Subject: kick-off, built-in four-burner gas hob

Kitchen fitters ask us for a 60 cm gas hob that drops into a standard worktop, for family kitchens on piped natural gas. Plan for 100,000 a year.

**Fit.** The worktop opening is 560 x 490 mm, in worktops 28 to 40 mm thick, over a 600 mm cabinet. The hob covers the cut edge by at least 10 mm all round and stays within 600 mm of width. Nothing reaches more than 90 mm below the worktop's face, hose and cord aside. The gas hose has a G 1/2 union for a male thread; supply is 20 mbar. Mains is 220 to 240 V. One person lifts the hob in: 10 kg at most without packing.

**Cooking.** One burner gives at least 2.5 kW, two at least 1.6 kW each, and a small one 0.8 to 1.2 kW. Turned down, none exceeds 0.9 kW, and the small one 0.5 kW. A 120 mm pan stands safely on every burner, and four 180 mm pans fit at once. Any burner may carry a 6 kg pot. Half a litre of boil-over stays on top, clear of the openings.

**Safety.** If a flame goes out, that burner's gas shuts off by itself. This must also work in a power cut, when the user lights the hob with a match. A burner can't be turned on without first pushing its control, with 5 to 20 N. Lighting takes no more than 15 s of the cook's attention. Controls survive 1.5 N·m against their end stops. The hob must pass EN 30-1-1.

**Service.** Parts that get dirty lift off by hand. A fitter can convert the hob to bottled gas from above.

**Our shop.** We are an appliance maker with press and machine shops. Final assembly is by hand. Our resistance welders can't sink one part into another, so whatever they join must fit beforehand.

---

**Ninety millimetres for everything**

The opening and the depth limit govern the layout. I could hang the gas parts from the visible top, but then every push on a knob and the pull of the worktop clamps would work on a thin show surface. Instead a drawn tray carries all gas and electric parts, and the top covers it and bears the pan supports. The gas train can then be leak-tested while it is still open to view.

The tray is 0.6 mm galvanised steel, 556 x 486 mm and 50 mm deep below the worktop's face. Its ribs stiffen the floor. The top is 0.6 mm stainless 304, 590 x 520 mm. Both are drawn, then trimmed and pierced, so their walls slope and their corners are rounded.

Gas enters through a steel fitting turned from 27 mm hexagon, keyed in a hexagonal hole in the tray. It stands 11 mm out below, so a second spanner takes the hose torque instead of the sheet. A 16 x 1 mm steel rail, brazed to it, runs down the middle and along the front, under four taps. Each tap sits on a port with an FKM gasket and is pulled down by a strap and two M4 screws. Aluminium tubes, 8 x 1 mm, lead from the taps to the burners.

**Shutting off without mains**

Sensing the flame electrically and closing a solenoid valve would need mains, and the brief wants protection in a power cut. A thermocouple makes its own current, so each burner gets one, with a bought magnet unit that holds a valve open while the tip is hot.

The usual place for that valve is under the tap's plug, on the push axis. Here the rail lies there. From its seat to the end of its plug socket the unit takes 35 mm; stacked below, it would push the inlet's tip from 78 to 113 mm under the worktop. So the valve lies beside the plug, in the same forged body, and a stamped bell crank turns the downward push into a rearward one.

The travels must agree. The knob pushes 3.5 mm and runs on a track at 2 mm. The crank meets its drive at about 1.8 mm and gains about 1.75 to 1, so on the track the valve pin has moved only 0.3 mm of its 0.9 mm idle gap and can't prop the valve open. Right down, it moves 2.9 mm and lifts the disc 2.0 mm; the magnet unit needs 1.5 and allows 1 more.

The tap has a brass plug in a 1:5 taper, kept tight by a spring, so wear closes up. It gives off, full flame at 90 degrees and low flame at 160. A pin through the spindle lies in a notch of the cover at off, which makes the push compulsory. The same push closes a switch, and a bought generator sparks at all four burners.

**Jets and low flames**

With methane at 0.68 kg/m³, 20 mbar drives √(2 x 2000/0.68) = 77 m/s. A 1.2 mm injector with a coefficient of 0.9 passes 0.078 l/s, which at 37.8 MJ/m³ is 2.9 kW. Injectors of 0.95 and 0.7 mm give 1.8 and 1.0 kW. The tap's passages and safety valve cost the large burner an estimated 5 per cent, leaving 2.8 kW.

For the low flame a drilled bypass screw is in series with the injector. Orifices of 0.6, 0.5 and 0.45 mm leave 24, 27 and 38 per cent: 0.7, 0.5 and 0.4 kW. Screws and injectors are turned brass, and both are changed from above, through the knob holes and the open burner cups.

Cups and crowns are die-cast A380, with draft and with slots open upward. The crown stands loose on three legs, air enters under its skirt, and an enamelled steel cap roofs the flame slots. Crown and cap lift off.

**Pans and spills**

Burner centres are 208 mm apart front to rear and 318 mm across, so 180 mm pans clear each other by 28 mm. Four supports reach to between 44 and 49 mm from each burner's axis, well under a 120 mm pan. The pan stands 16.5 mm above the cap.

For the grates I compare cast iron with 7 mm steel wire. One grate takes 2.76 m of wire, 0.83 kg. In cast bars of 10 x 12 mm it would weigh 2.4 kg, and the pair would take the hob from 8.6 to about 11.7 kg. Wire wins. The wires are bent, resistance-welded and enamelled as one. Since our welds don't sink, dents 2 mm deep are cut first, and each leg lies in its dent.

If two opposite fingers carry the whole 6 kg pot, the long one takes 30 N at 105 mm from its weld. In dents 1.5 mm deep the weld would be 5.7 mm across and bear 3150/18.2 = 173 MPa, against 235 MPa yield, and an off-centre pot could use up that margin of 1.36. At 2 mm the weld is 6.3 mm across and bears 3150/24.5 = 129 MPa, a margin of 1.82.

The model below still lacks the softer springs, the hole sleeves and the lead-in chamfers that the check against the brief calls for; they hold up its release, and so does the ignition switch's shorter housing until its maker agrees to it.

The top has a well 6 mm deep: 1.38 litres, less 0.25 for the burner seats. The seats rise 4 mm above the deck, and a collar of 1.5 mm surrounds each knob hole.

**Putting it together**

Each tap is built complete, valve and switch included. The inlet and end plug are brazed to the rail, the two front saddles are laid on it, since the taps will trap them, and the taps are strapped down. Tubes and equipped cups follow. The whole train goes into the tray and is screwed from below, then leak-tested. Generator, terminal box and leads come next, then the top with eight screws, knobs, crowns, caps and grates.

The fitter sticks a 5 x 3 mm foam strip under the flange and screws on four clamps. Squeezing the strip to 2 mm takes an estimated 220 N, 55 N a clamp. At a clamp's screw hole that gives 55 x 22/29.25 = 41.4 MPa. Once the flange lies on the worktop, though, only the screw's torque limits the load, so a tightening torque for the fitter has to be worked out.

**Check against the brief**

- Opening: met when the hob is centred. The tray's walls have 2 mm a side, but a 3 mm bend under the flange would touch a sharp sawn edge by about 0.2 mm even then. So a second press stroke tightens the bend to 1 mm, which leaves the edge 2 - 1 = 1 mm clear. A hob that lies further over still needs the edge broken by 1 mm.
- Cover and width: met, at least 13 mm over the cut edge (15 mm when centred) and 590 mm wide. The 556 mm tray also fits between the sides of a 600 mm cabinet, which are 562 mm apart if 19 mm thick.
- Worktops of 28 to 40 mm: met. At 40 mm the clamp screw still has about 7 mm in its nut.
- Depth: met, 78 mm at the inlet. The terminal box hangs to 68 mm, so only the tray itself is shallow.
- Inlet: met, G 1/2 with 12.5 mm of full thread.
- Mains: switches, terminal box and fuse holder are rated 250 V. The generator is a 230 V unit; its working from 220 to 240 V is to be tested.
- Mass: I allow 8.6 kg; to be weighed.
- Burner powers and low flames: met by calculation, at 2.8, 1.8, 1.8 and 1.0 kW, and 0.7, 0.5, 0.5 and 0.4 kW.
- Pan sizes: met. The 6 kg pot: met by the grate's welds when the pot is centred; an off-centre pot, and the thin top under the grate's feet, are to be tested. The bridge, notched 2 mm deep under its cross rod, must still be worked out for pots at front and rear at once.
- Boil-over: missed in part. The well holds 1.1 litres on a level worktop, but liquid running off a cap can drip through the electrode and thermocouple holes on its way there. A heat-proof sleeve must close each hole; the heat there, which decides its material, is to be measured first.
- Shut-off without mains: met in principle; the closing time is to be tested.
- Push before turning: to unlock, the tap spring gives about 9 N at 2 mm, and with switch and crank I estimate 12 N; to be tested. Lighting needs the knob right down, at an estimated 26 to 28 N, so there the 20 N limit is missed. Softer tap and valve pin springs must save 10 N, which leaves 28 - 10 = 18 N; whether plug and pin still seat, and unlocking still takes 5 N, is to be tested.
- Lighting within 15 s: to be tested.
- 1.5 N·m at the stops: the pin presses on the cover with 231 N, about 47 MPa, which the casting takes, as A380 yields at about 160 MPa. The brass spindle round the pin and the knob's plastic hub are to be tested.
- EN 30-1-1: to be tested.
- Lift-off cleaning: met for grates, crowns and caps, which lie loose; the knobs' pull-off force is to be tested.
- Conversion from above: to be tested. The injectors are easy to reach, but a bypass screw, 4.9 mm thick, comes out between the ignition switch and the edge of the knob hole. With a switch housing that reaches 10 mm behind the spindle's axis it would have only about 0.1 mm to spare, which pressed sheet can't hold. So the housing ends at 9 mm, which leaves 15 - 9 - 4.9 = 1.1 mm; the switch's maker has still to agree to it.
- 100,000 a year: the processes suit it. Knob, inlet and tap still have little lead-in for hand assembly, and need chamfers there before release.

Some weak spots remain. Holding a knob right down takes an estimated 26 to 28 N, since one push works switch, tap spring and valve; that stays a miss until the softer springs are in. Left as cut, the edges of top, tray, clamps and inlet would call for gloves, so they are deburred, which adds an operation. The electrode and thermocouple holes in the top are unsealed; their height keeps out pooled liquid, but not drips.

design.py (build123d, millimetres) builds the pieces and their assembly, and ends with product, the parts list, where each made piece names the folder of its shop programs. Its other words: bodies: what moves as one, the first standing still; joins: how the copies of a body hold; joints: a tree, each at 0 in the pose drawn; stops: copies that meet at the end of a range; followers: pushed along until they touch; springs: their two ends; cables: drawn only; order: each copy with the way it comes from, and how far; show: about six seconds of the product at work; stands: false if it is held, hung or bolted down; mounted: what a wall, door or bench holds; carries: the load of its use; yearly: how many are made in a year; spec: the ratings, loads, sizes and flows of such a product. Part 1 of 2:

FILE: design.py
"""Built-in 60 cm gas hob: four burners, push-and-turn taps, spark ignition and thermoelectric flame supervision."""

from collections import namedtuple
from math import atan, ceil, cos, degrees, radians, sin, tan

from build123d import *


# Heights above the tip of the gas inlet
TRAY_Z = 28
RAIL_Z, DECK_Z, WORKTOP_Z = TRAY_Z + 11, TRAY_Z + 57, TRAY_Z + 50

# Top, heights from its deck
SHEET = 0.6
TOP_W, TOP_D, TOP_R = 590, 520, 6
RIM_RUN, RIM_DROP, RIM_H = 11, 4, DECK_Z - WORKTOP_Z
WELL_Y, WELL_W, WELL_D, WELL_R, WELL_DEPTH, WELL_DRAFT = 35, 555, 422, 18, 6, 37
SEAT_Z, SEAT_RUN = 4, 16
KNOB_Y, KNOB_XS, KNOB_HOLE = -211, [38 + 61 * i for i in range(4)], 30
COLLAR_D, COLLAR_RUN, COLLAR_H = 33, 1.5, 1.5  # under each knob, against spills
TICK_R, TICK_L, TICK_W, TICK_DEPTH = 25, 4, 1, 0.1
SCREW_D, SCREW_L, PLASTIC_PILOT, CAST_PILOT, SCREW_HOLE, CLOSE_HOLE = 3.5, 9.5, 2.8, 3.1, 4.5, 3.8  # ST3.5 tapping screws

# Burners. At 20 mbar of natural gas the jets give 2.9, 1.8 and 1.0 kW, and behind the bypass orifices 0.7, 0.5 and 0.4.
Burner = namedtuple("Burner", "cap groove seat mouth throat slots jet bypass")
RAPID = Burner(100, 68, 142, 44, 16, 32, 1.2, 0.6)
SEMI = Burner(75, 41, 122, 32, 12, 20, 0.95, 0.5)
AUX = Burner(55, 23, 108, 22, 9, 12, 0.7, 0.45)
BURNER_X, BURNER_DY = 159, 104
BURNERS = [(RAPID, -BURNER_X, WELL_Y - BURNER_DY), (SEMI, -BURNER_X, WELL_Y + BURNER_DY),
           (SEMI, BURNER_X, WELL_Y + BURNER_DY), (AUX, BURNER_X, WELL_Y - BURNER_DY)]  # in the knobs' order
CAP_T, CAP_EDGE, GROOVE_DEPTH = 1.5, 3.5, 1.5
SKIRT_Z, SKIRT_INSET, CROWN_H = 7.5, 3, 16
SLOT_W, SLOT_DEPTH, CARRY_DEPTH, THROAT_Z, NOTCH_D = 1.5, 5.5, 1.2, -15.5, 7.5
LEG_DEPTH, LEAD_IN = 8, 3.5  # of the crown's legs in the cup

# Grates, heights from the frame's centre line
WIRE, WIRE_BEND, FRAME_BEND, WIRE_CHAMFER = 7, 8, 12, 0.5
WELD_SINK = 2
WELDED = WIRE - WELD_SINK
FRAME_Z, FRAME_IN, FRAME_OUT, FRAME_DY = DECK_Z + 1, 4, 271, 204.5
GRATE_H, END_DY, CROSS_L = 37, 161, 110
SHORT_REACH, MIDDLE_REACH, LONG_REACH = 47.5, 62.5, 102.5
DIP_TOP, DIP_FLOOR = 56, 24
FOOT_L, FOOT_XS = 8, (73, 254)
INNER_FOOT_Y, FOOT_HOLE, FOOT_HOLE_DEPTH, STEM_D, STEM_L = 20, 3, 4.5, 3.4, 4

# Knob, heights from its foot
KNOB_Z, KNOB_H, KNOB_D, KNOB_FOOT_D, KNOB_WALL = DECK_Z + 4.5, 27.5, 32, 40, 2
DISC_D, DISC_T, INDEX_R, INDEX_L = 29.5, 0.5, 9, 7
HUB_D, HUB_Z, HUB_SEAT, HUB_SLIT, RING_H = 9.5, 3, 19, 13, 5

# Tap, heights from the rail's axis
PUSH, TRACK, FULL, LOW, PIN_ANGLE, NOTCH_PLAY = 3.5, 2, 90, 160, -45, 3
BODY_D, BODY_TOP, CHAMBER_D, CHAMBER_Z, FORGE_DRAFT = 22, 34.5, 16, 27.5, 3
TAPER, TAPER_Z, TAPER_D = 0.2, 10.5, 7.7  # 1 : 5; it seals over 3.75 below the main passage and 3.75 above the low one
PORT_D, SPIGOT_D, SPIGOT_Z, SPIGOT_BORE = 6.5, 6.3, 6, 4
GASKET_D, POCKET_D, GASKET_Z, CLAMP_DY, STRAP_THREAD, STRAP_DRILL = 11, 13, 9.2, 16.5, 9.2, 10.5
OUTLET_Y, OUTLET_Z, MAIN_Z, MAIN_D, LOW_Z, LOW_D = 37, 17.5, 16, 2.5, 20, 1.5
BALL_D, BALL_HOLE, BALL_HOLE_DEPTH, BALL_DEPTH = 2.5, 2.45, 7.6, 6.4  # a pressed ball shuts the outer end of the low passage
PLUG_Z, PLUG_D, PLUG_TOP, PLUG_BORE, PLUG_BORE_Z, GROOVE_X = 11, 10.5, BODY_TOP - 0.5, 4, 21, 3.9
METER_DEPTH, METER_SWEEP = 1, 54  # the metering groove, a 90 degree vee that runs out behind the main hole
SPRING_Z, SPRING_D, SPRING_WIRE, SPRING_L, SPRING_FREE = 22, 4, 0.5, 9, 11  # 4.5 N at rest, 12.5 N pushed
SPINDLE_BORE, SPINDLE_D, SPINDLE_FLAT, FLAT_L, SPINDLE_CHAMFER = 6, 5.94, 1.5, HUB_SEAT + 1, 0.3  # the standard 6 x 4.5 knob spindle
SPRING_POCKET_D, SPRING_POCKET = 4.3, 5  # the spindle reaches over the spring: plug and cover guide it over 15.5
SPINDLE_Z = SPRING_Z + SPRING_L - SPRING_POCKET
SPINDLE_L = KNOB_Z + HUB_Z + HUB_SEAT - RAIL_Z - SPINDLE_Z
PIN_D, PIN_L, PIN_TIP, PIN_SLOT, PIN_HOLE = 2.5, 10, 7.5, 2.6, 2.48  # the pin is pressed in, and caged by plug and chamber
PIN_Z = BODY_TOP - PIN_D / 2
PIN_SLOT_END = PIN_Z - PUSH - 0.3
COVER_T, COVER_DX, COVER_HOLE, COVER_THREAD, COVER_DRILL = 3, 13, 3.4, 6.5, 8
SWITCH_H, SWITCH_EAR, SWITCH_RING_D, SWITCH_BORE, CLIP_GROOVE, CLIP_T = 7.5, 2.4, 12, 9.4, 5, 0.7  # E-clips are DIN 6799 size 5
CLIP_Z = BODY_TOP + COVER_T + SWITCH_H
COVER_BOSS = SWITCH_H - PUSH  # the spindle's clip lands on it, so that a push doesn't wedge the plug
BYPASS_Y, BYPASS_BORE, BYPASS_MOUTH, BYPASS_STEP, BYPASS_THREAD, BYPASS_SEAT, BYPASS_RING_Z, BYPASS_CROSS_D = 13, 5, 5.6, 27.5, 22.5, 19, 30.2, 0.8

# Safety valve between each plug and its outlet, placed from the plug's axis and the rail's
VALVE_X, VALVE_D, VALVE_FRONT, VALVE_SEAT, VALVE_SPOT, WEB_W, WEB_L, WEB_T = 24, 20, 1, 17, 8, 35, 25, 11
LINK_YS, LINK_D = (12, 20), 3.5  # one drilling leads to the seat, the other back from behind it
STOPPER_D, STOPPER_HOLE, STOPPER_HOLE_DEPTH, STOPPER_DEPTH = 4, 3.95, 3.7, 2.4  # pressed balls shut their mouths, and the main passage between them
MAGNET_THREAD, MAGNET_SHANK, MAGNET_TAPPED, MAGNET_L, MAGNET_RING, MAGNET_GROOVE = 14, 7.5, 9, 15, 15, 0.75  # the magnet unit's M14 x 1 thread
RETURN_D, RETURN_WIRE, RETURN_L, RETURN_FREE = 6.5, 0.5, 7, 9  # the valve pin's spring
VALVE_HEAD_D, VALVE_HEAD, VALVE_GUIDE, VALVE_RING, VALVE_STEM_D = 7, 1.5, 6, 3.5, 2.5
VALVE_IDLE, VALVE_TRAVEL = 0.9, 2.9  # the pin stands clear of the disc unless the knob is held right down
VALVE_PIN_Y = VALVE_FRONT - RETURN_L - VALVE_HEAD
PIVOT_Y, PIVOT_L, NOSE_X, LEVER_H, LEVER_BACK, LEVER_SWING, LEVER_PLAY, LUG_W, LUG_L = 13, 20, 5.95, 6, 7, 7.3, 0.2, 4, 5.4
PIVOT_Z = BODY_TOP + COVER_T + LEVER_H / 2

# Feed tubes and their M12 x 1 compression sockets, depths from the socket's face
PIPE_Z, PIPE_D, PIPE_WALL, PIPE_BEND, PIPE_BORE, PIPE_LANE = RAIL_Z + OUTLET_Z, 8, 1, 24, 8.2, 111
PIPE_CHAMFER, PIPE_TURN = 0.3, 75
BOSS_D, NUT_THREAD, SOCKET_THREAD, SOCKET_STEP, SOCKET_DEPTH, CONE_D = 16, 12, 8.5, 10, 14, 10
OLIVE_L, OLIVE_D, OLIVE_END, OLIVE_BORE = 5.5, 10.4, 8.5, 8.1
NUT_AF, NUT_SHANK, NUT_L = 13, 9, 14
CONE_RISE = 1 / (2 * tan(radians(30)))  # length per mm of diameter on the 60 degree cones
OLIVE_GRIP = (CONE_D - OLIVE_END) * CONE_RISE

# Burner cup, heights from its inlet's axis
PAD_H, INLET_Y, JET_Z, JET_AF, JET_SHANK, JET_HEAD = 8, 28, 9.5, 7, 7.5, 4
JET_THREAD, JET_PITCH, JET_TAPPED, JET_DRILLED, JET_BORE, JET_BORE_Z = 6, 0.75, 0.8, -1, 3, 1.5  # the standard M6 x 0.75 injector thread
CUP_FOOT, CUP_SHOULDER, CUP_RIM = TRAY_Z + SHEET + PAD_H - PIPE_Z, DECK_Z + SEAT_Z - SHEET - PIPE_Z, DECK_Z + SEAT_Z + 1 - PIPE_Z
GALLERY_D, ARM_T, ELECTRODE_D, ELECTRODE_SHANK, ELECTRODE_CLIP_Z, PILOT_DEPTH = 4, 5, 7, 6, -1, 10
PROBE_D, PROBE_TIP_D, PROBE_GAP, PROBE_BESIDE = 6, 3, 2.5, 12  # the thermocouple: its gap to the crown, and the least arc to the electrode
PROBE_END, PROBE_CLIP_Z = -6, ARM_T + 0.05

# Gas rail and inlet
RAIL_D, RAIL_WALL, RAIL_BEND, RAIL_X, RAIL_END, ELBOW_Y, RAIL_STOP = 16, 1, 40, -25, 250, 205, 7
G_HALF, G_PITCH = 20.96, 1.814  # ISO 228 G 1/2 B
ELBOW_AF, ELBOW_H, ELBOW_BORE, ELBOW_BORE_Z, ELBOW_PORT, BRAZE_GAP = 27, 22, 12, 15, 10, 0.1
ELBOW_FLATS, ELBOW_HOLE = 11, ELBOW_AF + 0.4  # the hexagon is keyed in the tray, and stands out under it for a spanner
END_FLANGE, END_LAP, END_D = 2, 4, RAIL_D - 2 * RAIL_WALL - BRAZE_GAP
STRIP_T, STRIP_W, STRIP_CORNER, SADDLE_DY, CLINCH_D = 1.5, 14, 1, 17, 5.4
DRAW = 0.5  # left under a strap's ears, for its screws to draw the tap tight on the rail
SADDLES = [*(Pos((KNOB_XS[i] + KNOB_XS[i + 1]) / 2, KNOB_Y) for i in (0, 2)), Pos(RAIL_X, ELBOW_Y - 45) * Rot(0, 0, 90)]

# Tray for the 560 x 490 opening, and what it carries
TRAY_W, TRAY_D, TRAY_R, TRAY_H, TRAY_DRAFT = 556, 486, 20, WORKTOP_Z - TRAY_Z + SHEET, 2
FLANGE, FLANGE_R, LAND = 14.5, 14.5, 6  # the clamps draw the flange's inner land down on the worktop
SEAL_W, SEAL_T, SEAL_GAP = 5, 3, 2  # its outer step then squeezes the seal to this gap
RIBS, RIB_H = [(-BURNER_X, WELL_Y), (BURNER_X, WELL_Y), (70, 205), (-BURNER_X, -150)], 2
VENTS, VENT_L, VENT_W, VENT_PITCH = [(50, WELL_Y - BURNER_DY), (50, WELL_Y + BURNER_DY)], 50, 4, 10
CLAMP_X, CLAMP_Y = 245, 229  # at front and rear, clear of the sides of a 600 cabinet
CLAMP_T, CLAMP_W, CLAMP_REACH, CLAMP_TAIL, WORKTOP_T = 3, 25, 22, 45, 28
M4_LENGTHS = {"Saddle": 6, "Earth": 10, "Strap": 10, "Clamp": 20}
M4_HOLE, DRIVER_HOLE, RIVET_NUT_D, RIVET_NUT_L, RIVET_NUT_HEAD = 4.5, 8, 6, 7, 0.8
GENERATOR, GENERATOR_DX, BOX, BOX_DX, EARTH = (-120, -195), 42, (-90, 210), 21, (-55, 175)
FUSE, FUSE_THREAD = (-140, 215), 12


def screw_radius(b):
    return b.mouth / 2 + 6.5


def electrode_radius(b):
    return b.cap / 2 - SKIRT_INSET + 2.3


def probe_place(b):
    """The thermocouple faces a flame slot beside the electrode, behind the burner."""
    r, pitch = b.cap / 2 - SKIRT_INSET + PROBE_GAP + PROBE_TIP_D / 2, radians(360 / b.slots)
    angle = pitch * ceil(PROBE_BESIDE / r / pitch)
    return Vector(-r * sin(angle), r * cos(angle))


def taper_radius(z):
    return (TAPER_D + TAPER * (z - TAPER_Z)) / 2


def tick_places():
    """Off, full flame and low flame at each knob."""
    return [Pos(x, KNOB_Y) * Rot(0, 0, a) * Pos(0, TICK_R) for x in KNOB_XS for a in (0, FULL, LOW)]


def edges_at(part, z):
    return part.edges().filter_by(lambda e: abs(e.bounding_box().min.Z - z) + abs(e.bounding_box().max.Z - z) < 0.01)


def turned(*profile):
    """A body of revolution about z from (radius, z) corners."""
    with BuildPart() as body:
        with BuildSketch(Plane.XZ):
            Polygon(*(profile if Face(Wire.make_polygon(profile)).normal_at().Z > 0 else profile[::-1]), align=None)
        revolve()
    return body.part


def rod(d, z0, z1):
    return turned((0, z0), (d / 2, z0), (d / 2, z1), (0, z1))


def drilled(d, z0, z1):
    """A hole from z0 to z1 that ends in the drill's point."""
    return turned((0, z0), (d / 2, z0), (d / 2, z1), (0, z1 + 0.3 * d * (1 if z1 > z0 else -1)))


def corner_chamfer(af, z):
    return [(af / 2 - 0.1, z), (0.6 * af - 0.1, z - 0.1 * af * tan(radians(30)))]


def hexagon(af, z0, z1):
    """Hexagon bar, its flats facing y, with chamfered corners."""
    outer, inner = corner_chamfer(af, z1)[::-1]
    with BuildPart() as bar:
        with BuildSketch(Plane.XY.offset(z0)):
            RegularPolygon(af / 2, 6, major_radius=False)
        extrude(amount=z1 - z0)
        add(turned((0, z0), (af, z0), (af, outer[1]), outer, inner, (0, z1)), mode=Mode.INTERSECT)
    return bar.part


def bent(points, radius, d, wall=0, close=False, end_chamfer=0):
    """Wire or tube along a polyline with rounded corners."""
    with BuildPart() as wire:
        with BuildLine() as path:
            FilletPolyline(*points, radius=radius, close=close)
        with BuildSketch(Plane(path.wire() @ 0, z_dir=path.wire() % 0)):
            Circle(d / 2)
            if wall:
                Circle(d / 2 - wall, mode=Mode.SUBTRACT)
        sweep(path=path.wire())
        if end_chamfer:
            chamfer([f.outer_wire().edge() for f in wire.faces().filter_by(GeomType.PLANE)], end_chamfer)
    return wire.part


def hanging(outline, z, depth, taper):
    """An outline extruded downward from z, narrowing by the taper."""
    with BuildPart() as body:
        extrude(outline.sketch_local, amount=depth, taper=taper)
        mirror(about=Plane.XY.offset(z / 2), mode=Mode.REPLACE)
    return body.part


def drawn(form, thickness):
    """The sheet that lies under the upper surface of a form."""
    return Part([form.solid().offset_3d([form.faces().sort_by(Axis.Z)[0]], -thickness, kind=Kind.INTERSECTION)])


# ---- Top and tray

def top_form(t=0):
    """All that lies under the top's upper face, or with t = SHEET under its lower face."""
    slopes = atan(RIM_DROP / RIM_RUN), radians(90 - WELL_DRAFT), atan((SEAT_Z + WELL_DEPTH) / SEAT_RUN), atan(COLLAR_H / COLLAR_RUN)
    rim_in, well_out, seat_in, collar_in = (t * tan(a / 2) for a in slopes)
    deck, floor, depth = -t, -WELL_DEPTH - t, 3 * RIM_H
    with BuildPart() as form:
        with BuildSketch(Plane.XY.offset(deck - depth)):
            Rectangle(*(size - 2 * (RIM_RUN + rim_in) + 2 * depth * RIM_RUN / RIM_DROP for size in (TOP_W, TOP_D)))
        extrude(amount=depth, taper=degrees(atan(RIM_RUN / RIM_DROP)))
        fillet(form.edges().filter_by(Plane.XY, reverse=True), 8 - t)
        with BuildSketch():
            RectangleRounded(TOP_W - 2 * t, TOP_D - 2 * t, TOP_R - t)
        extrude(amount=-depth, mode=Mode.INTERSECT)
        fillet(edges_at(form, deck), 4 - t)
        fillet([e for e in form.edges() if -RIM_H < e.bounding_box().min.Z and e.bounding_box().max.Z < -RIM_DROP / 2], 2.4 - t)
        with BuildSketch(mode=Mode.PRIVATE) as well, Locations((0, WELL_Y)):
            RectangleRounded(WELL_W + 2 * well_out, WELL_D + 2 * well_out, WELL_R + well_out)
        add(hanging(well, deck, WELL_DEPTH, WELL_DRAFT), mode=Mode.SUBTRACT)
        fillet(form.faces().sort_by(Axis.Z)[-1].inner_wires()[0].edges(), 2.4 - t)
        fillet(edges_at(form, floor), 2 + t)
        for b, x, y in BURNERS:
            with Locations((x, y)):
                add(turned((0, floor), (b.seat / 2 - seat_in, floor), (b.seat / 2 - seat_in - SEAT_RUN, SEAT_Z - t), (0, SEAT_Z - t)))
        fillet(edges_at(form, SEAT_Z - t), 10 - t)
        fillet(edges_at(form, floor).filter_by(lambda e: e.is_closed), 4 + t)
        with Locations([(x, KNOB_Y) for x in KNOB_XS]):
            add(turned((0, deck), (COLLAR_D / 2 + COLLAR_RUN - collar_in, deck), (COLLAR_D / 2 - collar_in, COLLAR_H - t), (0, COLLAR_H - t)))
        fillet(edges_at(form, COLLAR_H - t), 1.8 - t)
        fillet(edges_at(form, deck).filter_by(lambda e: e.is_closed), 1.2 + t)
    return form.part


def top_holes():
    """(diameter, x, y)"""
    holes = [(KNOB_HOLE, x, KNOB_Y) for x in KNOB_XS]
    for b, x, y in BURNERS:
        holes += [(b.mouth + 4, x, y), (ELECTRODE_D + 1, x, y + electrode_radius(b)), (PROBE_D + 1, x + probe_place(b).X, y + probe_place(b).Y)]
        holes += [(SCREW_HOLE, x + side * screw_radius(b), y) for side in (-1, 1)]
    return holes


def make_top():
    with BuildPart() as top:
        add(top_form())
        add(top_form(SHEET), mode=Mode.SUBTRACT)
        split(bisect_by=Plane.XY.offset(-RIM_H))
        with BuildSketch():
            for d, x, y in top_holes():
                with Locations((x, y)):
                    Circle(d / 2)
        extrude(amount=2 * SEAT_Z, both=True, mode=Mode.SUBTRACT)
        with BuildSketch(), Locations(tick_places()):
            SlotOverall(TICK_L, TICK_W, rotation=90)
        extrude(amount=-TICK_DEPTH, mode=Mode.SUBTRACT)
    return top.part


def tray_form():
    with BuildPart() as form:
        with BuildSketch(Plane.XY.offset(TRAY_H + SEAL_GAP)):
            Rectangle(TRAY_W + 80, TRAY_D + 80)
        extrude(amount=-TRAY_H - SEAL_GAP - 20)
        with BuildSketch(mode=Mode.PRIVATE) as land:
            RectangleRounded(TRAY_W + 2 * (LAND + SEAL_GAP), TRAY_D + 2 * (LAND + SEAL_GAP), FLANGE_R - FLANGE + LAND + SEAL_GAP)
        add(hanging(land, TRAY_H + SEAL_GAP, SEAL_GAP, 45), mode=Mode.SUBTRACT)
        fillet(form.faces().sort_by(Axis.Z)[-1].inner_wires()[0].edges(), 2.4)
        fillet(edges_at(form, TRAY_H), 1.8)
        with BuildSketch(mode=Mode.PRIVATE) as pan:
            RectangleRounded(TRAY_W - 2 * SHEET, TRAY_D - 2 * SHEET, TRAY_R)
        add(hanging(pan, TRAY_H, TRAY_H - SHEET, TRAY_DRAFT), mode=Mode.SUBTRACT)
        fillet(form.faces().filter_by(Plane.XY).sort_by(Axis.Z)[-2].inner_wires()[0].edges(), 1 + SHEET)  # a second stroke tightens it, clear of the worktop's edge
        fillet(edges_at(form, SHEET), 6)
        with BuildSketch(Plane.XY.offset(SHEET)):  # pads under the cups
            for b, x, y in BURNERS:
                with Locations((x, y)):
                    Circle(screw_radius(b) + 25)
        extrude(amount=PAD_H, taper=65)
        with BuildSketch(Plane.XY.offset(SHEET)), Locations(RIBS):
            SlotOverall(120, 16)
        extrude(amount=RIB_H, taper=60)
        with BuildSketch(Plane.XY.offset(SHEET)), Locations(SADDLES):  # beads under the rail
            SlotOverall(30, 16)
        extrude(amount=RAIL_Z - RAIL_D / 2 - TRAY_Z - SHEET, taper=60)
        fillet([e for z in (SHEET + PAD_H, SHEET + RIB_H, RAIL_Z - RAIL_D / 2 - TRAY_Z) for e in edges_at(form, z)], 3)
        fillet([e for w in form.faces().filter_by(Plane.XY).sort_by(Axis.Z)[1].inner_wires() for e in w.edges()], 2.4)
    return form.part


CUP_SCREWS = [(x + side * screw_radius(b), y) for b, x, y in BURNERS for side in (-1, 1)]
SADDLE_SCREWS = [tuple((at * Pos(0, side * SADDLE_DY)).position)[:2] for at in SADDLES for side in (-1, 1)]
STRAP_SCREWS = [(x, KNOB_Y + side * CLAMP_DY) for x in KNOB_XS for side in (-1, 1)]
GENERATOR_SCREWS = [(GENERATOR[0] + side * GENERATOR_DX, GENERATOR[1]) for side in (-1, 1)]
BOX_SCREWS = [(BOX[0] + side * BOX_DX, BOX[1]) for side in (-1, 1)]
CLAMP_SCREWS = [(side * CLAMP_X, end * CLAMP_Y) for side in (-1, 1) for end in (-1, 1)]

TRAY_HOLES = [(d, *at) for d, places in ((CLOSE_HOLE, CUP_SCREWS), (SCREW_HOLE, GENERATOR_SCREWS + BOX_SCREWS), (M4_HOLE, [*SADDLE_SCREWS, EARTH]),
                                         (DRIVER_HOLE, STRAP_SCREWS), (RIVET_NUT_D, CLAMP_SCREWS), (FUSE_THREAD + 0.5, [FUSE])) for at in places]
TRAY_SLOTS = [*((VENT_L, VENT_W, x, y + i * VENT_PITCH) for x, y in VENTS for i in range(-2, 3)), (31, 11, *BOX)]

def make_tray():
    with BuildPart() as tray:
        add(drawn(tray_form(), SHEET))
        with BuildSketch(Plane.XY.offset(-1)):
            RectangleRounded(TRAY_W + 2 * FLANGE, TRAY_D + 2 * FLANGE, FLANGE_R)
            for d, x, y in TRAY_HOLES:
                with Locations((x, y)):
                    Circle(d / 2, mode=Mode.SUBTRACT)
            for length, width, x, y in TRAY_SLOTS:
                with Locations((x, y)):
                    SlotOverall(length, width, mode=Mode.SUBTRACT)
            with Locations((RAIL_X, ELBOW_Y)):
                RegularPolygon(ELBOW_HOLE / 2, 6, major_radius=False, mode=Mode.SUBTRACT)
        extrude(amount=TRAY_H + SEAL_GAP + 2, mode=Mode.INTERSECT)
    return tray.part


# ---- Grate

LEG_IN, LEG_OUT, LEG_DY = FRAME_IN + WELDED, FRAME_OUT - WELDED, FRAME_DY - WELDED  # the legs are welded to the inside of the frame
LEGS = [(x, y) for x in (LEG_IN, LEG_OUT) for y in (-END_DY, -BURNER_DY, 0, BURNER_DY, END_DY)] + [(BURNER_X, -LEG_DY), (BURNER_X, LEG_DY)]
FEET = [*((x, side * FRAME_DY, 90 * side) for x in FOOT_XS for side in (-1, 1)), (FRAME_IN, INNER_FOOT_Y, 180)]  # x, y and the way outward; the last keeps the inner side from tipping
FRAME_PATH = [(FRAME_IN, -FRAME_DY, 0), (FRAME_OUT, -FRAME_DY, 0), (FRAME_OUT, FRAME_DY, 0), (FRAME_IN, FRAME_DY, 0)]
BRIDGE_PATH = [(LEG_IN, 0, -WIRE / 2), (LEG_IN, 0, GRATE_H), (BURNER_X - DIP_TOP / 2, 0, GRATE_H), (BURNER_X - DIP_FLOOR / 2, 0, GRATE_H - WELDED),
               (BURNER_X + DIP_FLOOR / 2, 0, GRATE_H - WELDED), (BURNER_X + DIP_TOP / 2, 0, GRATE_H), (LEG_OUT, 0, GRATE_H), (LEG_OUT, 0, -WIRE / 2)]


def finger_path(reach):
    return [(0, 0, -WIRE / 2), (0, 0, GRATE_H), (reach, 0, GRATE_H)]


def make_grate_frame():
    """One wire, its ends butt-welded, with the dents that the legs sink into and holes from below for the feet."""
    with BuildPart() as frame:
        add(bent(FRAME_PATH, FRAME_BEND, WIRE, close=True))
        with Locations(LEGS):
            Cylinder(WIRE / 2, 2 * WIRE, mode=Mode.SUBTRACT)
        with Locations([(x, y, -WIRE / 2) for x, y, _ in FEET]):
            add(drilled(FOOT_HOLE, -1, FOOT_HOLE_DEPTH), mode=Mode.SUBTRACT)
    return frame.part


def make_finger(reach):
    return bent(finger_path(reach), WIRE_BEND, WIRE, end_chamfer=WIRE_CHAMFER)


def make_bridge():
    """Sunk into the dip, the cross rod lies level with the fingers."""
    with BuildPart() as bridge:
        add(bent(BRIDGE_PATH, WIRE_BEND, WIRE, end_chamfer=WIRE_CHAMFER))
        with Locations((BURNER_X, 0, GRATE_H)):
            add(make_cross_rod(), mode=Mode.SUBTRACT)
    return bridge.part


def make_cross_rod():
    with BuildPart() as cross:
        Cylinder(WIRE / 2, CROSS_L, rotation=(90, 0, 0))
        chamfer(cross.edges().filter_by(GeomType.CIRCLE), WIRE_CHAMFER)
    return cross.part


def make_foot():
    """Its stem is pressed into the frame wire, which runs along y and keeps it from turning; +x is the wall of the well."""
    sole, tip = DECK_Z - WELL_DEPTH - FRAME_Z, STEM_L - WIRE / 2
    with BuildPart() as foot:
        with BuildSketch(Plane.XZ):
            Polygon((-3.2, sole), (0.8, sole), (3.2, sole + 3), (3.2, -2.2), (-3.2, -2.2), align=None)
            Circle(WIRE / 2, mode=Mode.SUBTRACT)
        extrude(amount=FOOT_L / 2, both=True)
        add(turned((0, sole + 2), (STEM_D / 2, sole + 2), (STEM_D / 2, tip - 0.8), (FOOT_HOLE / 2 - 0.3, tip), (0, tip)))
    return foot.part


# ---- Burner

def cap_form(b):
    r, g = b.cap / 2, b.groove / 2
    with BuildPart() as form:
        with BuildSketch(Plane.XZ):
            with BuildLine():
                FilletPolyline((0, CAP_T - 0.3), (g - 7.5, CAP_T - 0.3), (g - 3.5, CAP_T - GROOVE_DEPTH - 0.2), (g, CAP_T), (r, CAP_T), (r, -10),
                               radius=[6, 2, 3, CAP_EDGE])
                Polyline((r, -10), (0, -10), (0, CAP_T - 0.3))
            make_face()
        revolve()
    return form.part


def make_cap(b):
    with BuildPart() as cap:
        add(drawn(cap_form(b), CAP_T))
        split(bisect_by=Plane.XY.offset(CAP_T - CAP_EDGE))
    return cap.part


def skirt(b, stock=0):
    return [(b.cap / 2 - SKIRT_INSET + stock, 0), (b.cap / 2 - SKIRT_INSET + stock - 0.6, CROWN_H)]


def make_crown(b, stock=0):
    """Air enters under the skirt, rises with the gas through the throat and spreads under the cap to the slots."""
    r, t, m, rim = b.cap / 2 - SKIRT_INSET, b.throat / 2, b.mouth / 2, PIPE_Z + CUP_RIM - DECK_Z - SKIRT_Z
    with BuildPart() as crown:
        with BuildSketch(Plane.XZ) as section:
            Polygon((t, THROAT_Z), (t + 1.8, THROAT_Z), (t + 3.1, 8.5), (r - 3, 4.5), (r - 2.6, 0), *skirt(b, stock),
                    (r - 3.1, CROWN_H), (r - 3.7, 7), (t + 1.4, 11), align=None)
            fillet(section.vertices().filter_by_position(Axis.Y, 4, 12), 1.5)
        revolve()
        for reach, end in ((m + 2, rim), (m, rim - LEG_DEPTH)):  # legs stand on the cup's rim, and their slanted ends centre in its mouth
            with BuildSketch(mode=Mode.PRIVATE) as legs, PolarLocations((t + 1.6 + reach) / 2, 3, start_angle=30):
                Rectangle(reach - t - 1.6, 2.6)
            add(hanging(legs, 8.6, 8.6 - end, 1.5))
        add(turned((m - LEAD_IN, rim - LEG_DEPTH), (m, rim - LEG_DEPTH), (m, rim - 1)), mode=Mode.SUBTRACT)
        for depth, start in ((SLOT_DEPTH, 90), (CARRY_DEPTH, 90 + 180 / b.slots)):  # flame slots, and shallow ones that carry the flame round
            with BuildSketch(mode=Mode.PRIVATE) as slots, PolarLocations(r - 2, b.slots, start_angle=start):
                Rectangle(6, SLOT_W + depth / 10)
            add(hanging(slots, CROWN_H, depth, 3), mode=Mode.SUBTRACT)
        with Locations((0, electrode_radius(b))):  # the notch keys on the electrode
            add(turned((0, 0), (NOTCH_D / 2, 0), (NOTCH_D / 2 + 0.5, CROWN_H), (0, CROWN_H)), mode=Mode.SUBTRACT)
    return crown.part


def socket():
    """The room of a compression socket whose face is z = 0."""
    tap_r, seat = NUT_THREAD / 2 - 0.5, SOCKET_STEP + (CONE_D - PIPE_BORE) * CONE_RISE
    return turned((0, 0), (NUT_THREAD / 2, 0), (NUT_THREAD / 2, -SOCKET_THREAD), (tap_r, -SOCKET_THREAD), (tap_r, -SOCKET_STEP), (CONE_D / 2, -SOCKET_STEP),
                  (PIPE_BORE / 2, -seat), (PIPE_BORE / 2, -SOCKET_DEPTH), (0, -SOCKET_DEPTH))


CUP_INLET = Location((0, -INLET_Y, 0), (90, 0, 0))
TAP_OUTLET = Location((0, OUTLET_Y, OUTLET_Z), (-90, 0, 0))
VALVE_AXIS = Location((VALVE_X, 0, OUTLET_Z), (-90, 0, 0))
LINK_MOUTHS = [Location((WEB_W, y, MAIN_Z), (0, 90, 0)) for y in LINK_YS]


def cup_casting(b, stock=0):
    m, posts = b.mouth / 2, [(side * screw_radius(b), 0) for side in (-1, 1)]
    with BuildPart() as cup:
        with BuildSketch() as plan:
            Circle(m + 3.4)
            with Locations(posts):
                Circle(4.2)
            fillet(plan.vertices().filter_by(lambda v: abs(v.Y) > 1), 1.5)
        extrude(amount=CUP_SHOULDER, taper=1)
        add(turned((0, CUP_SHOULDER), (m + 1.55, CUP_SHOULDER), (m + 1.5, CUP_RIM), (0, CUP_RIM)))
        with BuildSketch() as arm:  # for electrode and thermocouple
            probe, tip = probe_place(b), electrode_radius(b) + 6
            Polygon((6, 0), (6, tip), (probe.X - 6, tip), (probe.X - 6, probe.Y - 6), (-6, probe.Y - 6), (-6, 0), align=None)
            fillet(arm.vertices(), 2)
        extrude(amount=ARM_T, taper=1.5)
        add(turned((0, JET_Z + stock), (5, JET_Z + stock), (5.4, 3.8), (6.2, 3), (m - 2.5, 3), (m - 1, 4.5), (m, CUP_RIM), (0, CUP_RIM)), mode=Mode.SUBTRACT)
        with Locations(posts):
            add(turned((0, CUP_FOOT), (3.7, CUP_FOOT), (4.2, 0), (0, 0)))
        add(turned((0, -5), (5, -5), (5.5, 0), (0, 0)))
        with Locations(CUP_INLET):
            add(turned((0, 0), (BOSS_D / 2, 0), (BOSS_D / 2, -SOCKET_DEPTH - 1), (4.5, -SOCKET_DEPTH - 4), (4.5, -INLET_Y), (0, -INLET_Y)))
    return cup.part


def make_cup(b):
    with BuildPart() as cup:
        add(cup_casting(b))
        with Locations(CUP_INLET):
            add([socket(), drilled(GALLERY_D, 0, -INLET_Y)], mode=Mode.SUBTRACT)
        add([rod(JET_THREAD, JET_Z, JET_TAPPED), drilled(JET_THREAD - JET_PITCH, JET_Z, JET_DRILLED)], mode=Mode.SUBTRACT)
        with Locations([(side * screw_radius(b), 0) for side in (-1, 1)]):
            add([drilled(CAST_PILOT, CUP_SHOULDER, CUP_SHOULDER - PILOT_DEPTH), drilled(CAST_PILOT, CUP_FOOT, CUP_FOOT + PILOT_DEPTH)], mode=Mode.SUBTRACT)
        with Locations((0, electrode_radius(b))):
            add(rod(ELECTRODE_SHANK, 0, ARM_T), mode=Mode.SUBTRACT)
        with Locations(probe_place(b)):
            add(rod(PROBE_D, 0, ARM_T), mode=Mode.SUBTRACT)
    return cup.part


JET_PROFILE = [(2.5, -JET_SHANK), (JET_THREAD / 2, 0.5 - JET_SHANK), (JET_THREAD / 2, -1.2), (2.5, -1.2), (2.5, 0)]


def make_injector(b):
    with BuildPart() as injector:
        add(hexagon(JET_AF, 0, JET_HEAD))
        add(turned((0, -JET_SHANK), *JET_PROFILE, (0, 0)))
        add([drilled(JET_BORE, -JET_SHANK, JET_BORE_Z), rod(b.jet, 0, JET_HEAD)], mode=Mode.SUBTRACT)
    return injector.part


# ---- Tap

def tap_forging(stock=0):
    with BuildPart() as body:
        with BuildSketch(Plane.XY.offset(OUTLET_Z)) as upper:
            Circle(BODY_D / 2)
            SlotCenterToCenter(2 * COVER_DX, 9)
            with Locations((0, BYPASS_Y)):
                Circle(5)
            fillet([v for v in upper.vertices() if abs(Vector(v).length - BODY_D / 2) < 0.01], 2)
        extrude(amount=BODY_TOP - OUTLET_Z + stock, taper=FORGE_DRAFT)
        with BuildSketch(mode=Mode.PRIVATE) as lower:
            Circle(BODY_D / 2)
            SlotCenterToCenter(2 * CLAMP_DY, 11, rotation=90)
            fillet(lower.vertices().filter_by(lambda v: 1 < abs(v.Y) < BODY_D / 2), 2)
        add(hanging(lower, OUTLET_Z, OUTLET_Z, FORGE_DRAFT))
        with Locations(TAP_OUTLET):
            add(turned((0, 1.5 * stock), (BOSS_D / 2, stock), (BOSS_D / 2, 4 - OUTLET_Y), (0, 4 - OUTLET_Y)))
        with BuildSketch(Plane.XY.offset(OUTLET_Z)):  # a web carries the safety valve's barrel
            RectangleRounded(WEB_W, WEB_L, 2, align=Align.MIN)
        extrude(amount=WEB_T / 2, both=True, taper=FORGE_DRAFT)
        with Locations(VALVE_AXIS):
            add(turned((0, OUTLET_Y + 2.5 * stock), (VALVE_D / 2, OUTLET_Y + stock), (VALVE_D / 2, VALVE_SEAT - 2), (4.5, VALVE_SEAT - 5), (0, VALVE_SEAT - 5)))
    return body.part


def make_tap_body():
    """Gas rises through the spigot, which keys the tap in the rail's port, into the plug, and leaves by the main passage, or by the low one and down through the bypass screw.
    Both reach the outlet only through the safety valve's seat."""
    with BuildPart() as body:
        add(tap_forging())
        Cylinder(RAIL_D / 2, 2 * BODY_D, rotation=(0, 90, 0), mode=Mode.SUBTRACT)
        add(rod(POCKET_D, 0, GASKET_Z), mode=Mode.SUBTRACT)
        add(rod(SPIGOT_D, SPIGOT_Z, GASKET_Z))
        Hole(SPIGOT_BORE / 2)
        add(turned((0, TAPER_Z), (TAPER_D / 2, TAPER_Z), (taper_radius(CHAMBER_Z), CHAMBER_Z), (CHAMBER_D / 2, CHAMBER_Z),
                   (CHAMBER_D / 2, BODY_TOP), (0, BODY_TOP)), mode=Mode.SUBTRACT)
        with Locations(TAP_OUTLET):
            add([socket(), *(Pos(0, OUTLET_Z - z) * drilled(d, 0, -SOCKET_DEPTH - BALL_HOLE_DEPTH) for d, z in ((BALL_HOLE, LOW_Z), (STOPPER_HOLE, MAIN_Z)))], mode=Mode.SUBTRACT)
        with Locations(VALVE_AXIS):
            add([rod(VALVE_SPOT, 0, VALVE_FRONT), rod(BYPASS_BORE, 0, VALVE_SEAT), rod(MAGNET_THREAD - 1, VALVE_SEAT, OUTLET_Y), rod(MAGNET_THREAD, OUTLET_Y - MAGNET_TAPPED, OUTLET_Y),
                 turned((0, VALVE_FRONT), (BYPASS_MOUTH / 2, VALVE_FRONT), (0, VALVE_FRONT + BYPASS_MOUTH * CONE_RISE))], mode=Mode.SUBTRACT)
        with Locations(LINK_MOUTHS):
            add([drilled(LINK_D, 0, -WEB_W), drilled(STOPPER_HOLE, 0, -STOPPER_HOLE_DEPTH)], mode=Mode.SUBTRACT)
        for d, z in ((MAIN_D, MAIN_Z), (LOW_D, LOW_Z)):
            with Locations(Location((0, 0, z), (-90, 0, 0))):
                add(rod(d, 0, OUTLET_Y), mode=Mode.SUBTRACT)
        with Locations((0, BYPASS_Y)):
            add([rod(BYPASS_BORE, BYPASS_STEP, BODY_TOP), rod(3, BYPASS_THREAD, BODY_TOP), drilled(2.5, BODY_TOP, BYPASS_SEAT), rod(LOW_D, MAIN_Z, BODY_TOP)], mode=Mode.SUBTRACT)
            add(turned((0, BODY_TOP), (BYPASS_MOUTH / 2, BODY_TOP), (0, BODY_TOP - BYPASS_MOUTH * CONE_RISE)), mode=Mode.SUBTRACT)
        with Locations((-COVER_DX, 0), (COVER_DX, 0)):
            add([rod(3, BODY_TOP, BODY_TOP - COVER_THREAD), drilled(2.5, BODY_TOP, BODY_TOP - COVER_DRILL)], mode=Mode.SUBTRACT)
        with Locations((0, -CLAMP_DY), (0, CLAMP_DY)):
            add([rod(4, 0, STRAP_THREAD), drilled(3.3, 0, STRAP_DRILL)], mode=Mode.SUBTRACT)
    return body.part


PLUG_PROFILE = [(taper_radius(PLUG_Z), PLUG_Z), (PLUG_D / 2, TAPER_Z + (PLUG_D - TAPER_D) / TAPER), (PLUG_D / 2, PLUG_TOP)]
MAIN_ANGLE = 90 - FULL - PIN_ANGLE  # the main hole faces the outlet at full flame


def meter_root():
    """The root of the metering groove, seen from above with the main hole facing +x."""
    return Edge.make_three_point_arc(*(Vector(taper_radius(MAIN_Z) - METER_DEPTH * (1 - k), 0, MAIN_Z).rotate(Axis.Z, -k * METER_SWEEP) for k in (0, 0.5, 1)))


def make_plug():
    """The pin's slot, the low-flame groove and its hole face +x. Past full flame the metering groove throttles the gas, down to the bypass rate. It is fitted with tap grease."""
    root = meter_root()
    with BuildPart() as plug:
        add(turned((0, PLUG_Z), *PLUG_PROFILE, (0, PLUG_TOP)))
        add([rod(PLUG_BORE, PLUG_Z, PLUG_BORE_Z), rod(SPINDLE_BORE, SPRING_Z, PLUG_TOP)], mode=Mode.SUBTRACT)
        for d, z, angle in ((MAIN_D, MAIN_Z, MAIN_ANGLE), (LOW_D, LOW_Z, 0)):
            with Locations(Pos(0, 0, z) * Rot(0, 0, angle) * Rot(0, 90, 0)):
                add(rod(d, 0, PLUG_D), mode=Mode.SUBTRACT)
        with BuildPart(mode=Mode.PRIVATE) as groove:
            with BuildSketch(Plane(root @ 0, x_dir=(0, 0, 1), z_dir=root % 0)):
                Polygon((0, 0), (-2, -2), (2, -2), align=None)
            sweep(path=root)
        add(groove.part, rotation=(0, 0, MAIN_ANGLE), mode=Mode.SUBTRACT)
        with BuildSketch(Plane.YZ.offset(GROOVE_X)), Locations((0, LOW_Z)):
            Rectangle(PLUG_D, LOW_D)
        extrude(amount=PLUG_D, mode=Mode.SUBTRACT)
        with BuildSketch(Plane.YZ):
            SlotCenterPoint((0, PLUG_TOP), (0, PIN_SLOT_END), PIN_SLOT)
        extrude(amount=PLUG_D, mode=Mode.SUBTRACT)
    return plug.part


def make_spindle():
    with BuildPart() as spindle:
        add(rod(SPINDLE_D, 0, SPINDLE_L))
        chamfer(spindle.edges().filter_by(GeomType.CIRCLE), SPINDLE_CHAMFER)
        add(rod(SPRING_POCKET_D, 0, SPRING_POCKET), mode=Mode.SUBTRACT)
        with BuildSketch(Plane.XY.offset(SPINDLE_L)), Locations((SPINDLE_FLAT + SPINDLE_D / 2, 0)):
            Rectangle(SPINDLE_D, SPINDLE_D)
        extrude(amount=-FLAT_L, mode=Mode.SUBTRACT)
        with Locations((0, 0, CLIP_Z - SPINDLE_Z)):
            add(make_ring(CLIP_GROOVE, SPINDLE_BORE, CLIP_T + 0.05), mode=Mode.SUBTRACT)
        with Locations((0, 0, PIN_Z - SPINDLE_Z)):
            Cylinder(PIN_HOLE / 2, SPINDLE_D, rotation=(0, 90, 0), mode=Mode.SUBTRACT)
    return spindle.part


def make_spring(d, wire, length):
    with BuildPart() as spring:
        add(rod(d, 0, length))
        Hole(d / 2 - wire)
    return spring.part


LEVER_X, WING_W = (NOSE_X + VALVE_X) / 2, VALVE_X - NOSE_X - STRIP_T - 2 * LEVER_PLAY

def cover_casting():
    """At off the pin lies in the notch; pushed, it runs under the track between the two ends of the stop."""
    inner, outer = PLUG_D / 2 + 0.3, CHAMBER_D / 2 - 0.25
    with BuildPart() as cover:
        with BuildSketch():
            Circle(10)
            SlotCenterToCenter(2 * COVER_DX, 8)
            with Locations((LEVER_X, -4)):  # a wing with two lugs carries the valve lever, whose back rests on it
                RectangleRounded(WING_W, 4 + PIVOT_Y + LEVER_BACK + STRIP_T, 2, align=(Align.CENTER, Align.MIN))
        extrude(amount=COVER_T, taper=2)
        with BuildSketch(), Locations((LEVER_X, PIVOT_Y)), GridLocations(WING_W - LUG_W, 0, 2, 1):
            RectangleRounded(LUG_W, LUG_L, 0.5)
        extrude(amount=COVER_T + LEVER_H, taper=2)
        add(turned((0, COVER_T), (5.1, COVER_T), (4.5, COVER_T + 0.6), (4.3, COVER_T + COVER_BOSS), (0, COVER_T + COVER_BOSS)))
        for depth, sweep_angle in ((TRACK, NOTCH_PLAY), (PUSH + PIN_D, LOW)):
            with BuildSketch(mode=Mode.PRIVATE) as sector:
                Circle(outer)
                Circle(inner, mode=Mode.SUBTRACT)
                for angle in (0, sweep_angle):
                    with PolarLocations(outer, 1, start_angle=PIN_ANGLE + angle):
                        Rectangle(2 * outer, PIN_SLOT, mode=Mode.SUBTRACT)
                Polygon((0, 0), *((20 * cos(a), 20 * sin(a)) for a in (radians(PIN_ANGLE + k * sweep_angle / 2) for k in range(3))), align=None, mode=Mode.SUBTRACT)
            add(hanging(sector, 0, depth, 2))
    return cover.part


def make_cover():
    with BuildPart() as cover:
        add(cover_casting())
        Hole(SPINDLE_BORE / 2)
        with Locations((-COVER_DX, 0), (COVER_DX, 0)):
            Hole(COVER_HOLE / 2)
        with Locations((LEVER_X, PIVOT_Y, PIVOT_Z - BODY_TOP)):
            Cylinder(PIN_HOLE / 2, WING_W, rotation=(0, 90, 0), mode=Mode.SUBTRACT)
    return cover.part


BYPASS_TIP = BYPASS_SEAT - 0.39  # its cone lies in the seat that the tap drill's point leaves
BYPASS_PROFILE = [(0.6, BYPASS_TIP), (0.95, BYPASS_TIP + 0.21), (0.95, 22.85), (1.5, 23.4), (1.5, 26.7), (1.15, 26.7), (1.15, 28.2), (2.45, 28.2), (2.45, BODY_TOP)]
RING_GROOVE_D, RING_GROOVE_W, DRIVER_SLOT = 3.35, 1.3, 1


def make_bypass_screw(b):
    """Screwed home, its orifice alone meters the low flame. For bottled gas it is changed with the injector, through the top, with knob and seal pulled off."""
    with BuildPart() as screw:
        add(turned((0, BYPASS_TIP), *BYPASS_PROFILE, (0, BODY_TOP)))
        add(rod(b.bypass, BYPASS_TIP, LOW_Z), mode=Mode.SUBTRACT)
        with Locations((0, 0, LOW_Z)):
            Cylinder(BYPASS_CROSS_D / 2, BYPASS_BORE, rotation=(0, 90, 0), mode=Mode.SUBTRACT)
        with BuildSketch(Plane.XY.offset(BYPASS_RING_Z)):
            Circle(BYPASS_BORE / 2)
            Circle(RING_GROOVE_D / 2, mode=Mode.SUBTRACT)
        extrude(amount=RING_GROOVE_W / 2, both=True, mode=Mode.SUBTRACT)
        with Locations((0, 0, BODY_TOP)):
            Box(DRIVER_SLOT, BYPASS_BORE, 2 * DRIVER_SLOT, mode=Mode.SUBTRACT)
    return screw.part


# The valve lever's two cheeks: corners (y, z, radius) from its pivot
CHEEK_Y, TAIL_Y, TAIL_Z = 4, VALVE_PIN_Y - PIVOT_Y, OUTLET_Z + 0.5 - PIVOT_Z
NOSE = [(-1.5, LEVER_H / 2, 2), (-7.5, 0, 2), (-14, 1, 0.8), (-14, -1, 0.8), (-4.3, -2.2, 2), (-2.5, -LEVER_H / 2, 2)]
TAIL = [(-2, LEVER_H / 2, 2), (TAIL_Y - 4, -13, 4), (TAIL_Y - 4, TAIL_Z, 1), (TAIL_Y, TAIL_Z, 1), (TAIL_Y, -15.5, 2), (1, -LEVER_H / 2, 2)]


def make_valve_lever():
    """A bell crank. Near the end of the push, the ring under the spindle's clip presses its nose down, and its tail drives the valve pin."""
    with BuildPart() as lever:
        with BuildLine():
            FilletPolyline((NOSE_X, CHEEK_Y), (NOSE_X, LEVER_BACK), (VALVE_X, LEVER_BACK), (VALVE_X, CHEEK_Y), radius=KNEE)
        with BuildSketch(Plane.XZ.offset(-CHEEK_Y)), Locations((NOSE_X, 0)):
            Rectangle(STRIP_T, LEVER_H)
        sweep()
        for x, corners in ((NOSE_X, NOSE), (VALVE_X, TAIL)):
            with BuildSketch(Plane.YZ.offset(x)) as cheek:
                Polygon((CHEEK_Y, LEVER_H / 2), *(c[:2] for c in corners), (CHEEK_Y, -LEVER_H / 2), align=None)
                for y, z, radius in corners:
                    fillet(cheek.vertices().sort_by_distance((y, z))[0], radius)
                Circle(PIN_SLOT / 2, mode=Mode.SUBTRACT)
            extrude(amount=HALF, both=True)
    return lever.part


VALVE_PIN_L, PISTON_R, PISTON_END = VALVE_SEAT - VALVE_IDLE - VALVE_PIN_Y, BYPASS_BORE / 2 - 0.04, VALVE_FRONT + VALVE_GUIDE - VALVE_PIN_Y
VALVE_RING_Z = VALVE_FRONT + VALVE_RING - VALVE_PIN_Y
VALVE_PIN_PROFILE = [(VALVE_STEM_D / 2 - 0.3, VALVE_PIN_L), (VALVE_STEM_D / 2, VALVE_PIN_L - 0.3), (VALVE_STEM_D / 2, PISTON_END), (PISTON_R - 0.3, PISTON_END),
                     (PISTON_R, PISTON_END - 0.5), (PISTON_R, VALVE_HEAD), (VALVE_HEAD_D / 2, VALVE_HEAD), (VALVE_HEAD_D / 2, 0)]


def make_valve_pin():
    """Its stem lifts the magnet unit's disc off the seat. It is fitted with tap grease, and sealed like the bypass screw."""
    with BuildPart() as pin:
        add(turned((0, VALVE_PIN_L), *VALVE_PIN_PROFILE, (0, 0)))
        with Locations((0, 0, VALVE_RING_Z - RING_GROOVE_W / 2)):
            add(make_ring(RING_GROOVE_D, BYPASS_BORE, RING_GROOVE_W), mode=Mode.SUBTRACT)
    return pin.part


def make_gasket():
    """Drawn free: the strap squeezes it 0.35, by 13 to 22%, and it bulges outward in its pocket."""
    with BuildPart() as gasket:
        add(rod(GASKET_D, 0, GASKET_Z))
        Hole(SPIGOT_D / 2)
        Cylinder(RAIL_D / 2 - 0.35, RAIL_D, rotation=(0, 90, 0), mode=Mode.SUBTRACT)
    return gasket.part


# ---- Bent strips: centre line (y, z), its radii, hole diameter, the holes' y, thickness and width

Strip = namedtuple("Strip", "line radii hole ys t w", defaults=(STRIP_T, STRIP_W))
HALF, KNEE = STRIP_T / 2, 1.5 * STRIP_T
EAR_Z, APEX_Z = -DRAW - HALF, -(RAIL_D / 2 + HALF) / cos(radians(50))
KNEE_Y, EAR_Y, SADDLE_Y = (EAR_Z - APEX_Z) / tan(radians(50)), CLAMP_DY + 5.5, RAIL_D / 2 + HALF
SADDLE_Z = RAIL_Z + RAIL_D / 2 + HALF - TRAY_Z - SHEET
STRAP = Strip([(-EAR_Y, EAR_Z), (-KNEE_Y, EAR_Z), (0, APEX_Z), (KNEE_Y, EAR_Z), (EAR_Y, EAR_Z)], [KNEE, RAIL_D / 2 + HALF, KNEE], M4_HOLE, (-CLAMP_DY, CLAMP_DY))
SADDLE = Strip([(-SADDLE_DY - 7, HALF), (-SADDLE_Y, HALF), (-SADDLE_Y, SADDLE_Z), (SADDLE_Y, SADDLE_Z), (SADDLE_Y, HALF), (SADDLE_DY + 7, HALF)],
               [KNEE, 7.5, 7.5, KNEE], CLINCH_D, (-SADDLE_DY, SADDLE_DY))
# The clamp is a lever: tail on the tray, leg under the worktop, screw between. It tilts to take worktops of 28 to 40, and bears 330 N at its leg.
CLAMP = Strip([(-CLAMP_TAIL, -CLAMP_T / 2), (CLAMP_REACH, -CLAMP_T / 2), (CLAMP_REACH, WORKTOP_Z - WORKTOP_T - TRAY_Z + 3)], [1.5 * CLAMP_T], M4_HOLE + 1, (0,), CLAMP_T, CLAMP_W)


def make_strip(s):
    """Tap strap, rail saddle or worktop clamp."""
    with BuildPart() as strip:
        with BuildLine(Plane.YZ):
            FilletPolyline(*s.line, radius=s.radii)
        with BuildSketch(Plane.XZ.offset(-s.line[0][0])), Locations((0, s.line[0][1])):
            Rectangle(s.w, s.t)
        sweep()
        ends = [strip.faces().sort_by_distance((0, *s.line[i]))[0] for i in (0, -1)]
        fillet([e for f in ends for e in f.edges().sort_by(SortBy.LENGTH)[:2]], STRIP_CORNER * s.t / STRIP_T)
        with Locations([(0, y) for y in s.ys]):
            Hole(s.hole / 2)
    return strip.part


# ---- Gas pipes

RAIL_PATH = [(RAIL_X, ELBOW_Y - RAIL_STOP, 0), (RAIL_X, KNOB_Y, 0), (RAIL_END, KNOB_Y, 0)]


def make_rail():
    with BuildPart() as rail:
        add(bent(RAIL_PATH, RAIL_BEND, RAIL_D, RAIL_WALL))
        with BuildSketch(), Locations([(x, KNOB_Y) for x in KNOB_XS]):
            Circle(PORT_D / 2)
        extrude(amount=RAIL_D, mode=Mode.SUBTRACT)
    return rail.part


END_PROFILE = [(0, -END_LAP), (END_D / 2 - 0.4, -END_LAP), (END_D / 2, 0.4 - END_LAP), (END_D / 2, 0), (RAIL_D / 2, 0),
               (RAIL_D / 2, END_FLANGE - 0.4), (RAIL_D / 2 - 0.4, END_FLANGE), (0, END_FLANGE)]


def make_end_plug():
    return turned(*END_PROFILE)


ELBOW_TIP, ELBOW_FOOT, ELBOW_RAIL = -TRAY_Z - SHEET, -ELBOW_FLATS - SHEET, RAIL_Z - TRAY_Z - SHEET
ELBOW_PROFILE = [(9, ELBOW_TIP), (G_HALF / 2, ELBOW_TIP + 1.5), (G_HALF / 2, ELBOW_FOOT - 3), (9.1, ELBOW_FOOT - 3), (9.1, ELBOW_FOOT)]


def make_elbow():
    """G 1/2 male inlet with a flat sealing face, for a gas hose."""
    with BuildPart() as elbow:
        add(hexagon(ELBOW_AF, ELBOW_FOOT, ELBOW_H))
        add(turned((0, ELBOW_TIP), *ELBOW_PROFILE, (0, ELBOW_FOOT)))
        add(drilled(ELBOW_BORE, ELBOW_TIP, ELBOW_BORE_Z), mode=Mode.SUBTRACT)
        with Locations(Location((0, 0, ELBOW_RAIL), (90, 0, 0))):
            add([rod(RAIL_D + BRAZE_GAP, RAIL_STOP, ELBOW_AF), rod(ELBOW_PORT, 0, ELBOW_AF)], mode=Mode.SUBTRACT)
    return elbow.part


def feed_path(i):
    """From tap i to its burner; the two on the right cross over at a slant."""
    (_, x1, y1), x0, y0, slant = BURNERS[i], KNOB_XS[i], KNOB_Y + OUTLET_Y, tan(radians(90 - PIPE_TURN))
    middle = (y0 + WELL_Y - BURNER_DY - INLET_Y) / 2
    first = middle - (KNOB_XS[3] - BURNER_X) * slant / 2
    corners = [[(x0, middle), (x1, middle)], [(x0, WELL_Y), (x1, WELL_Y)],
               [(x0, first), (PIPE_LANE, first + (x0 - PIPE_LANE) * slant), (PIPE_LANE, WELL_Y), (x1, WELL_Y + (x1 - PIPE_LANE) * slant)],
               [(x0, first), (x1, 2 * middle - first)]][i]
    return [(x, y, 0) for x, y in [(x0, y0 - SOCKET_DEPTH), *corners, (x1, y1 - INLET_Y + SOCKET_DEPTH)]]


def make_feed_tube(i):
    return bent(feed_path(i), PIPE_BEND, PIPE_D, PIPE_WALL, end_chamfer=PIPE_CHAMFER)


OLIVE_CONE = (OLIVE_D - OLIVE_END) * CONE_RISE
OLIVE_PROFILE = [(OLIVE_END / 2, 0), (OLIVE_D / 2, OLIVE_CONE), (OLIVE_D / 2, OLIVE_L - OLIVE_CONE), (OLIVE_END / 2, OLIVE_L)]
NUT_PROFILE = [(5.4, 0), (NUT_THREAD / 2, 0.6), (NUT_THREAD / 2, NUT_SHANK - 2), (5.3, NUT_SHANK - 2), (5.3, NUT_SHANK)]


def make_olive():
    return turned((OLIVE_BORE / 2, 0), *OLIVE_PROFILE, (OLIVE_BORE / 2, OLIVE_L))
